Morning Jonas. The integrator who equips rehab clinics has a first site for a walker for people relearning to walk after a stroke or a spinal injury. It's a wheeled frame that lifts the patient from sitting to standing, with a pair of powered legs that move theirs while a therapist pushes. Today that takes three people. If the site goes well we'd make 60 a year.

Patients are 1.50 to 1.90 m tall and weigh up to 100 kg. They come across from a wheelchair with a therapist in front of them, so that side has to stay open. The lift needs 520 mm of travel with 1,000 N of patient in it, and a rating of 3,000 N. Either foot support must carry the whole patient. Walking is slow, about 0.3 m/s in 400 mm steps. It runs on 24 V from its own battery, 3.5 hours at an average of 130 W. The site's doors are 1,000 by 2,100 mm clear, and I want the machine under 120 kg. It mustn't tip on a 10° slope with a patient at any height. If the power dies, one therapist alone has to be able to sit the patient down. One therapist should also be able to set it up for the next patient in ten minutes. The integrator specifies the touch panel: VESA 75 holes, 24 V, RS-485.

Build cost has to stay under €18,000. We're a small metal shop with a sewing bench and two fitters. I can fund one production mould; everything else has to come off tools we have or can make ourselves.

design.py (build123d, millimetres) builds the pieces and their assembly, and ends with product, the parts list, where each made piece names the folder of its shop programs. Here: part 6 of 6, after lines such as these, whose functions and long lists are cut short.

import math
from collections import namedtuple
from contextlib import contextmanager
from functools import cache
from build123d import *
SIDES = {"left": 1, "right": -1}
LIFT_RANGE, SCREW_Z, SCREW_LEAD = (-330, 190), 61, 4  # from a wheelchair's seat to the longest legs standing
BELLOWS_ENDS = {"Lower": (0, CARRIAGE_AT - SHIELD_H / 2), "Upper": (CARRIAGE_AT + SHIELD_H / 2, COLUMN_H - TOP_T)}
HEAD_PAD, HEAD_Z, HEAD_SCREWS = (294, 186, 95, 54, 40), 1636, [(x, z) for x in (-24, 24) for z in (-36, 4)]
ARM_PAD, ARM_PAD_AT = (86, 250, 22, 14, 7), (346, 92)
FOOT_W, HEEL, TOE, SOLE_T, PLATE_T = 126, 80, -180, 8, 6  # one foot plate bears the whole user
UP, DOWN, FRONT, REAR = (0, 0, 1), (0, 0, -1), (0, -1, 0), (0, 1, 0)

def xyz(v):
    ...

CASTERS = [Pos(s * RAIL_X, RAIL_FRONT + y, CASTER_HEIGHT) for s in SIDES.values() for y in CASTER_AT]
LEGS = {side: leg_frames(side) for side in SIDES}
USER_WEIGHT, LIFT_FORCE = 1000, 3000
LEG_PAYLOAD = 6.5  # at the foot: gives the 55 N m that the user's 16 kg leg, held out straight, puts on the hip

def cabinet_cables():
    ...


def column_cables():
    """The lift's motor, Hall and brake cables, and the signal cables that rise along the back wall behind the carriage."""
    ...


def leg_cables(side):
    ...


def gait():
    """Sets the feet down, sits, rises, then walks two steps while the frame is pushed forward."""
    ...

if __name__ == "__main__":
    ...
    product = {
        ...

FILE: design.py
        "rolls": {"along": list(FRONT), "wheels": [[f"wheel {k}", f"Caster tyre-{2 * k}"] for k in range(1, len(CASTERS) + 1)]},
        # Rails. Battery 25.6 V, 40 A fuse, main switch: logic rail, fused 3 A in the terminal block, to the main board (5 V 1 A and 3.3 V made there), the safety relay and the backup's charger.
        # Behind two contactors in series: drive rail 24 V, to five driver boards (12 A each, 20 A peak). Each has its own 15 A fuse, 1.5 mm2 pair and XT30 inlet; all share one CAN bus.
        # The charge socket feeds the battery through a 6 A fuse of its own, ahead of the main switch.
        # Hip and knee: stator (three phase wires, 1.5 mm2 in PTFE), Hall sensors and brake (0.3 A, fused 1 A on the board) plug into the driver in their drum, which carries the joint's encoder chip.
        #   The leg cable has a pair for the hip, a pair for the knee, the bus pair and the release core; the knee cable goes on from the knee plug and the hip driver's bus outlet.
        # Lift: motor, Hall and brake cables to the driver in the cabinet; both end switches and the touch panel to the main board, which gives them 24 V.
        # Stop circuit: both stop buttons and the main board's watchdog relay lie in both channels of the safety relay. That relay drops if the controller hangs, or a driver fails to answer it.
        #   One safety output works the first contactor, and the other the precharge unit, which fills the drivers' 3.3 mF through 4.7 ohm (5.4 A) and closes the second contactor 0.2 s later.
        #   Both mirror contacts lie in series with the reset button, so that a welded contactor bars the restart. On a stop all three open, and all five brakes close.
        # Release rail 24 V 1.5 A: backup supply, release switch, main board (where it drops the watchdog relay), release core, and on each driver a diode and a transistor of its own.
        #   It holds all five brakes open for 20 minutes without battery, fuses, contactors or software: the legs fold, the screw still holds the user, and the crank lowers the lift.
        # The last cable of each leg is the air hose from the tee to the bladder. Cores that share a sheath, and plugs, are drawn as one cable
        "cables": cabinet_cables() + column_cables() + [c for side in SIDES for c in leg_cables(side)],
        "tools": [{"on": f"Foot plate-{k}", "at": xyz((leg.foot * Pos(0, 0, PLATE_T)).position), "payload_kg": LEG_PAYLOAD} for k, leg in enumerate(LEGS.values(), 1)],
        "slings": [["Seat webbing-1", "left pelvis", "right pelvis"], *[[f"{kind} bellows-1", "frame", "carriage"] for kind in BELLOWS_ENDS]],
        "carries": [{"on": ["Seat pad-1"], "newtons": USER_WEIGHT}],
        "show": gait(),
        "spec": {"grams": 95000, "volts": 24, "watts": 130, "run_hours": 3.5,
                 "work": [{"drive": "lift", "by": "motor", "out": "lift", "travel": LIFT_RANGE[1] - LIFT_RANGE[0], "newtons": USER_WEIGHT, "rated": LIFT_FORCE}],
                 "loads": [{"on": "Foot plate-1", "newtons": USER_WEIGHT, "way": list(DOWN), "at": xyz((LEGS["left"].foot * Pos(0, 0, PLATE_T)).position)}],
                 "size": [2 * ARM_PAD_AT[0] + ARM_PAD[0], None, HEAD_Z + HEAD_PAD[1] / 2]},
    }
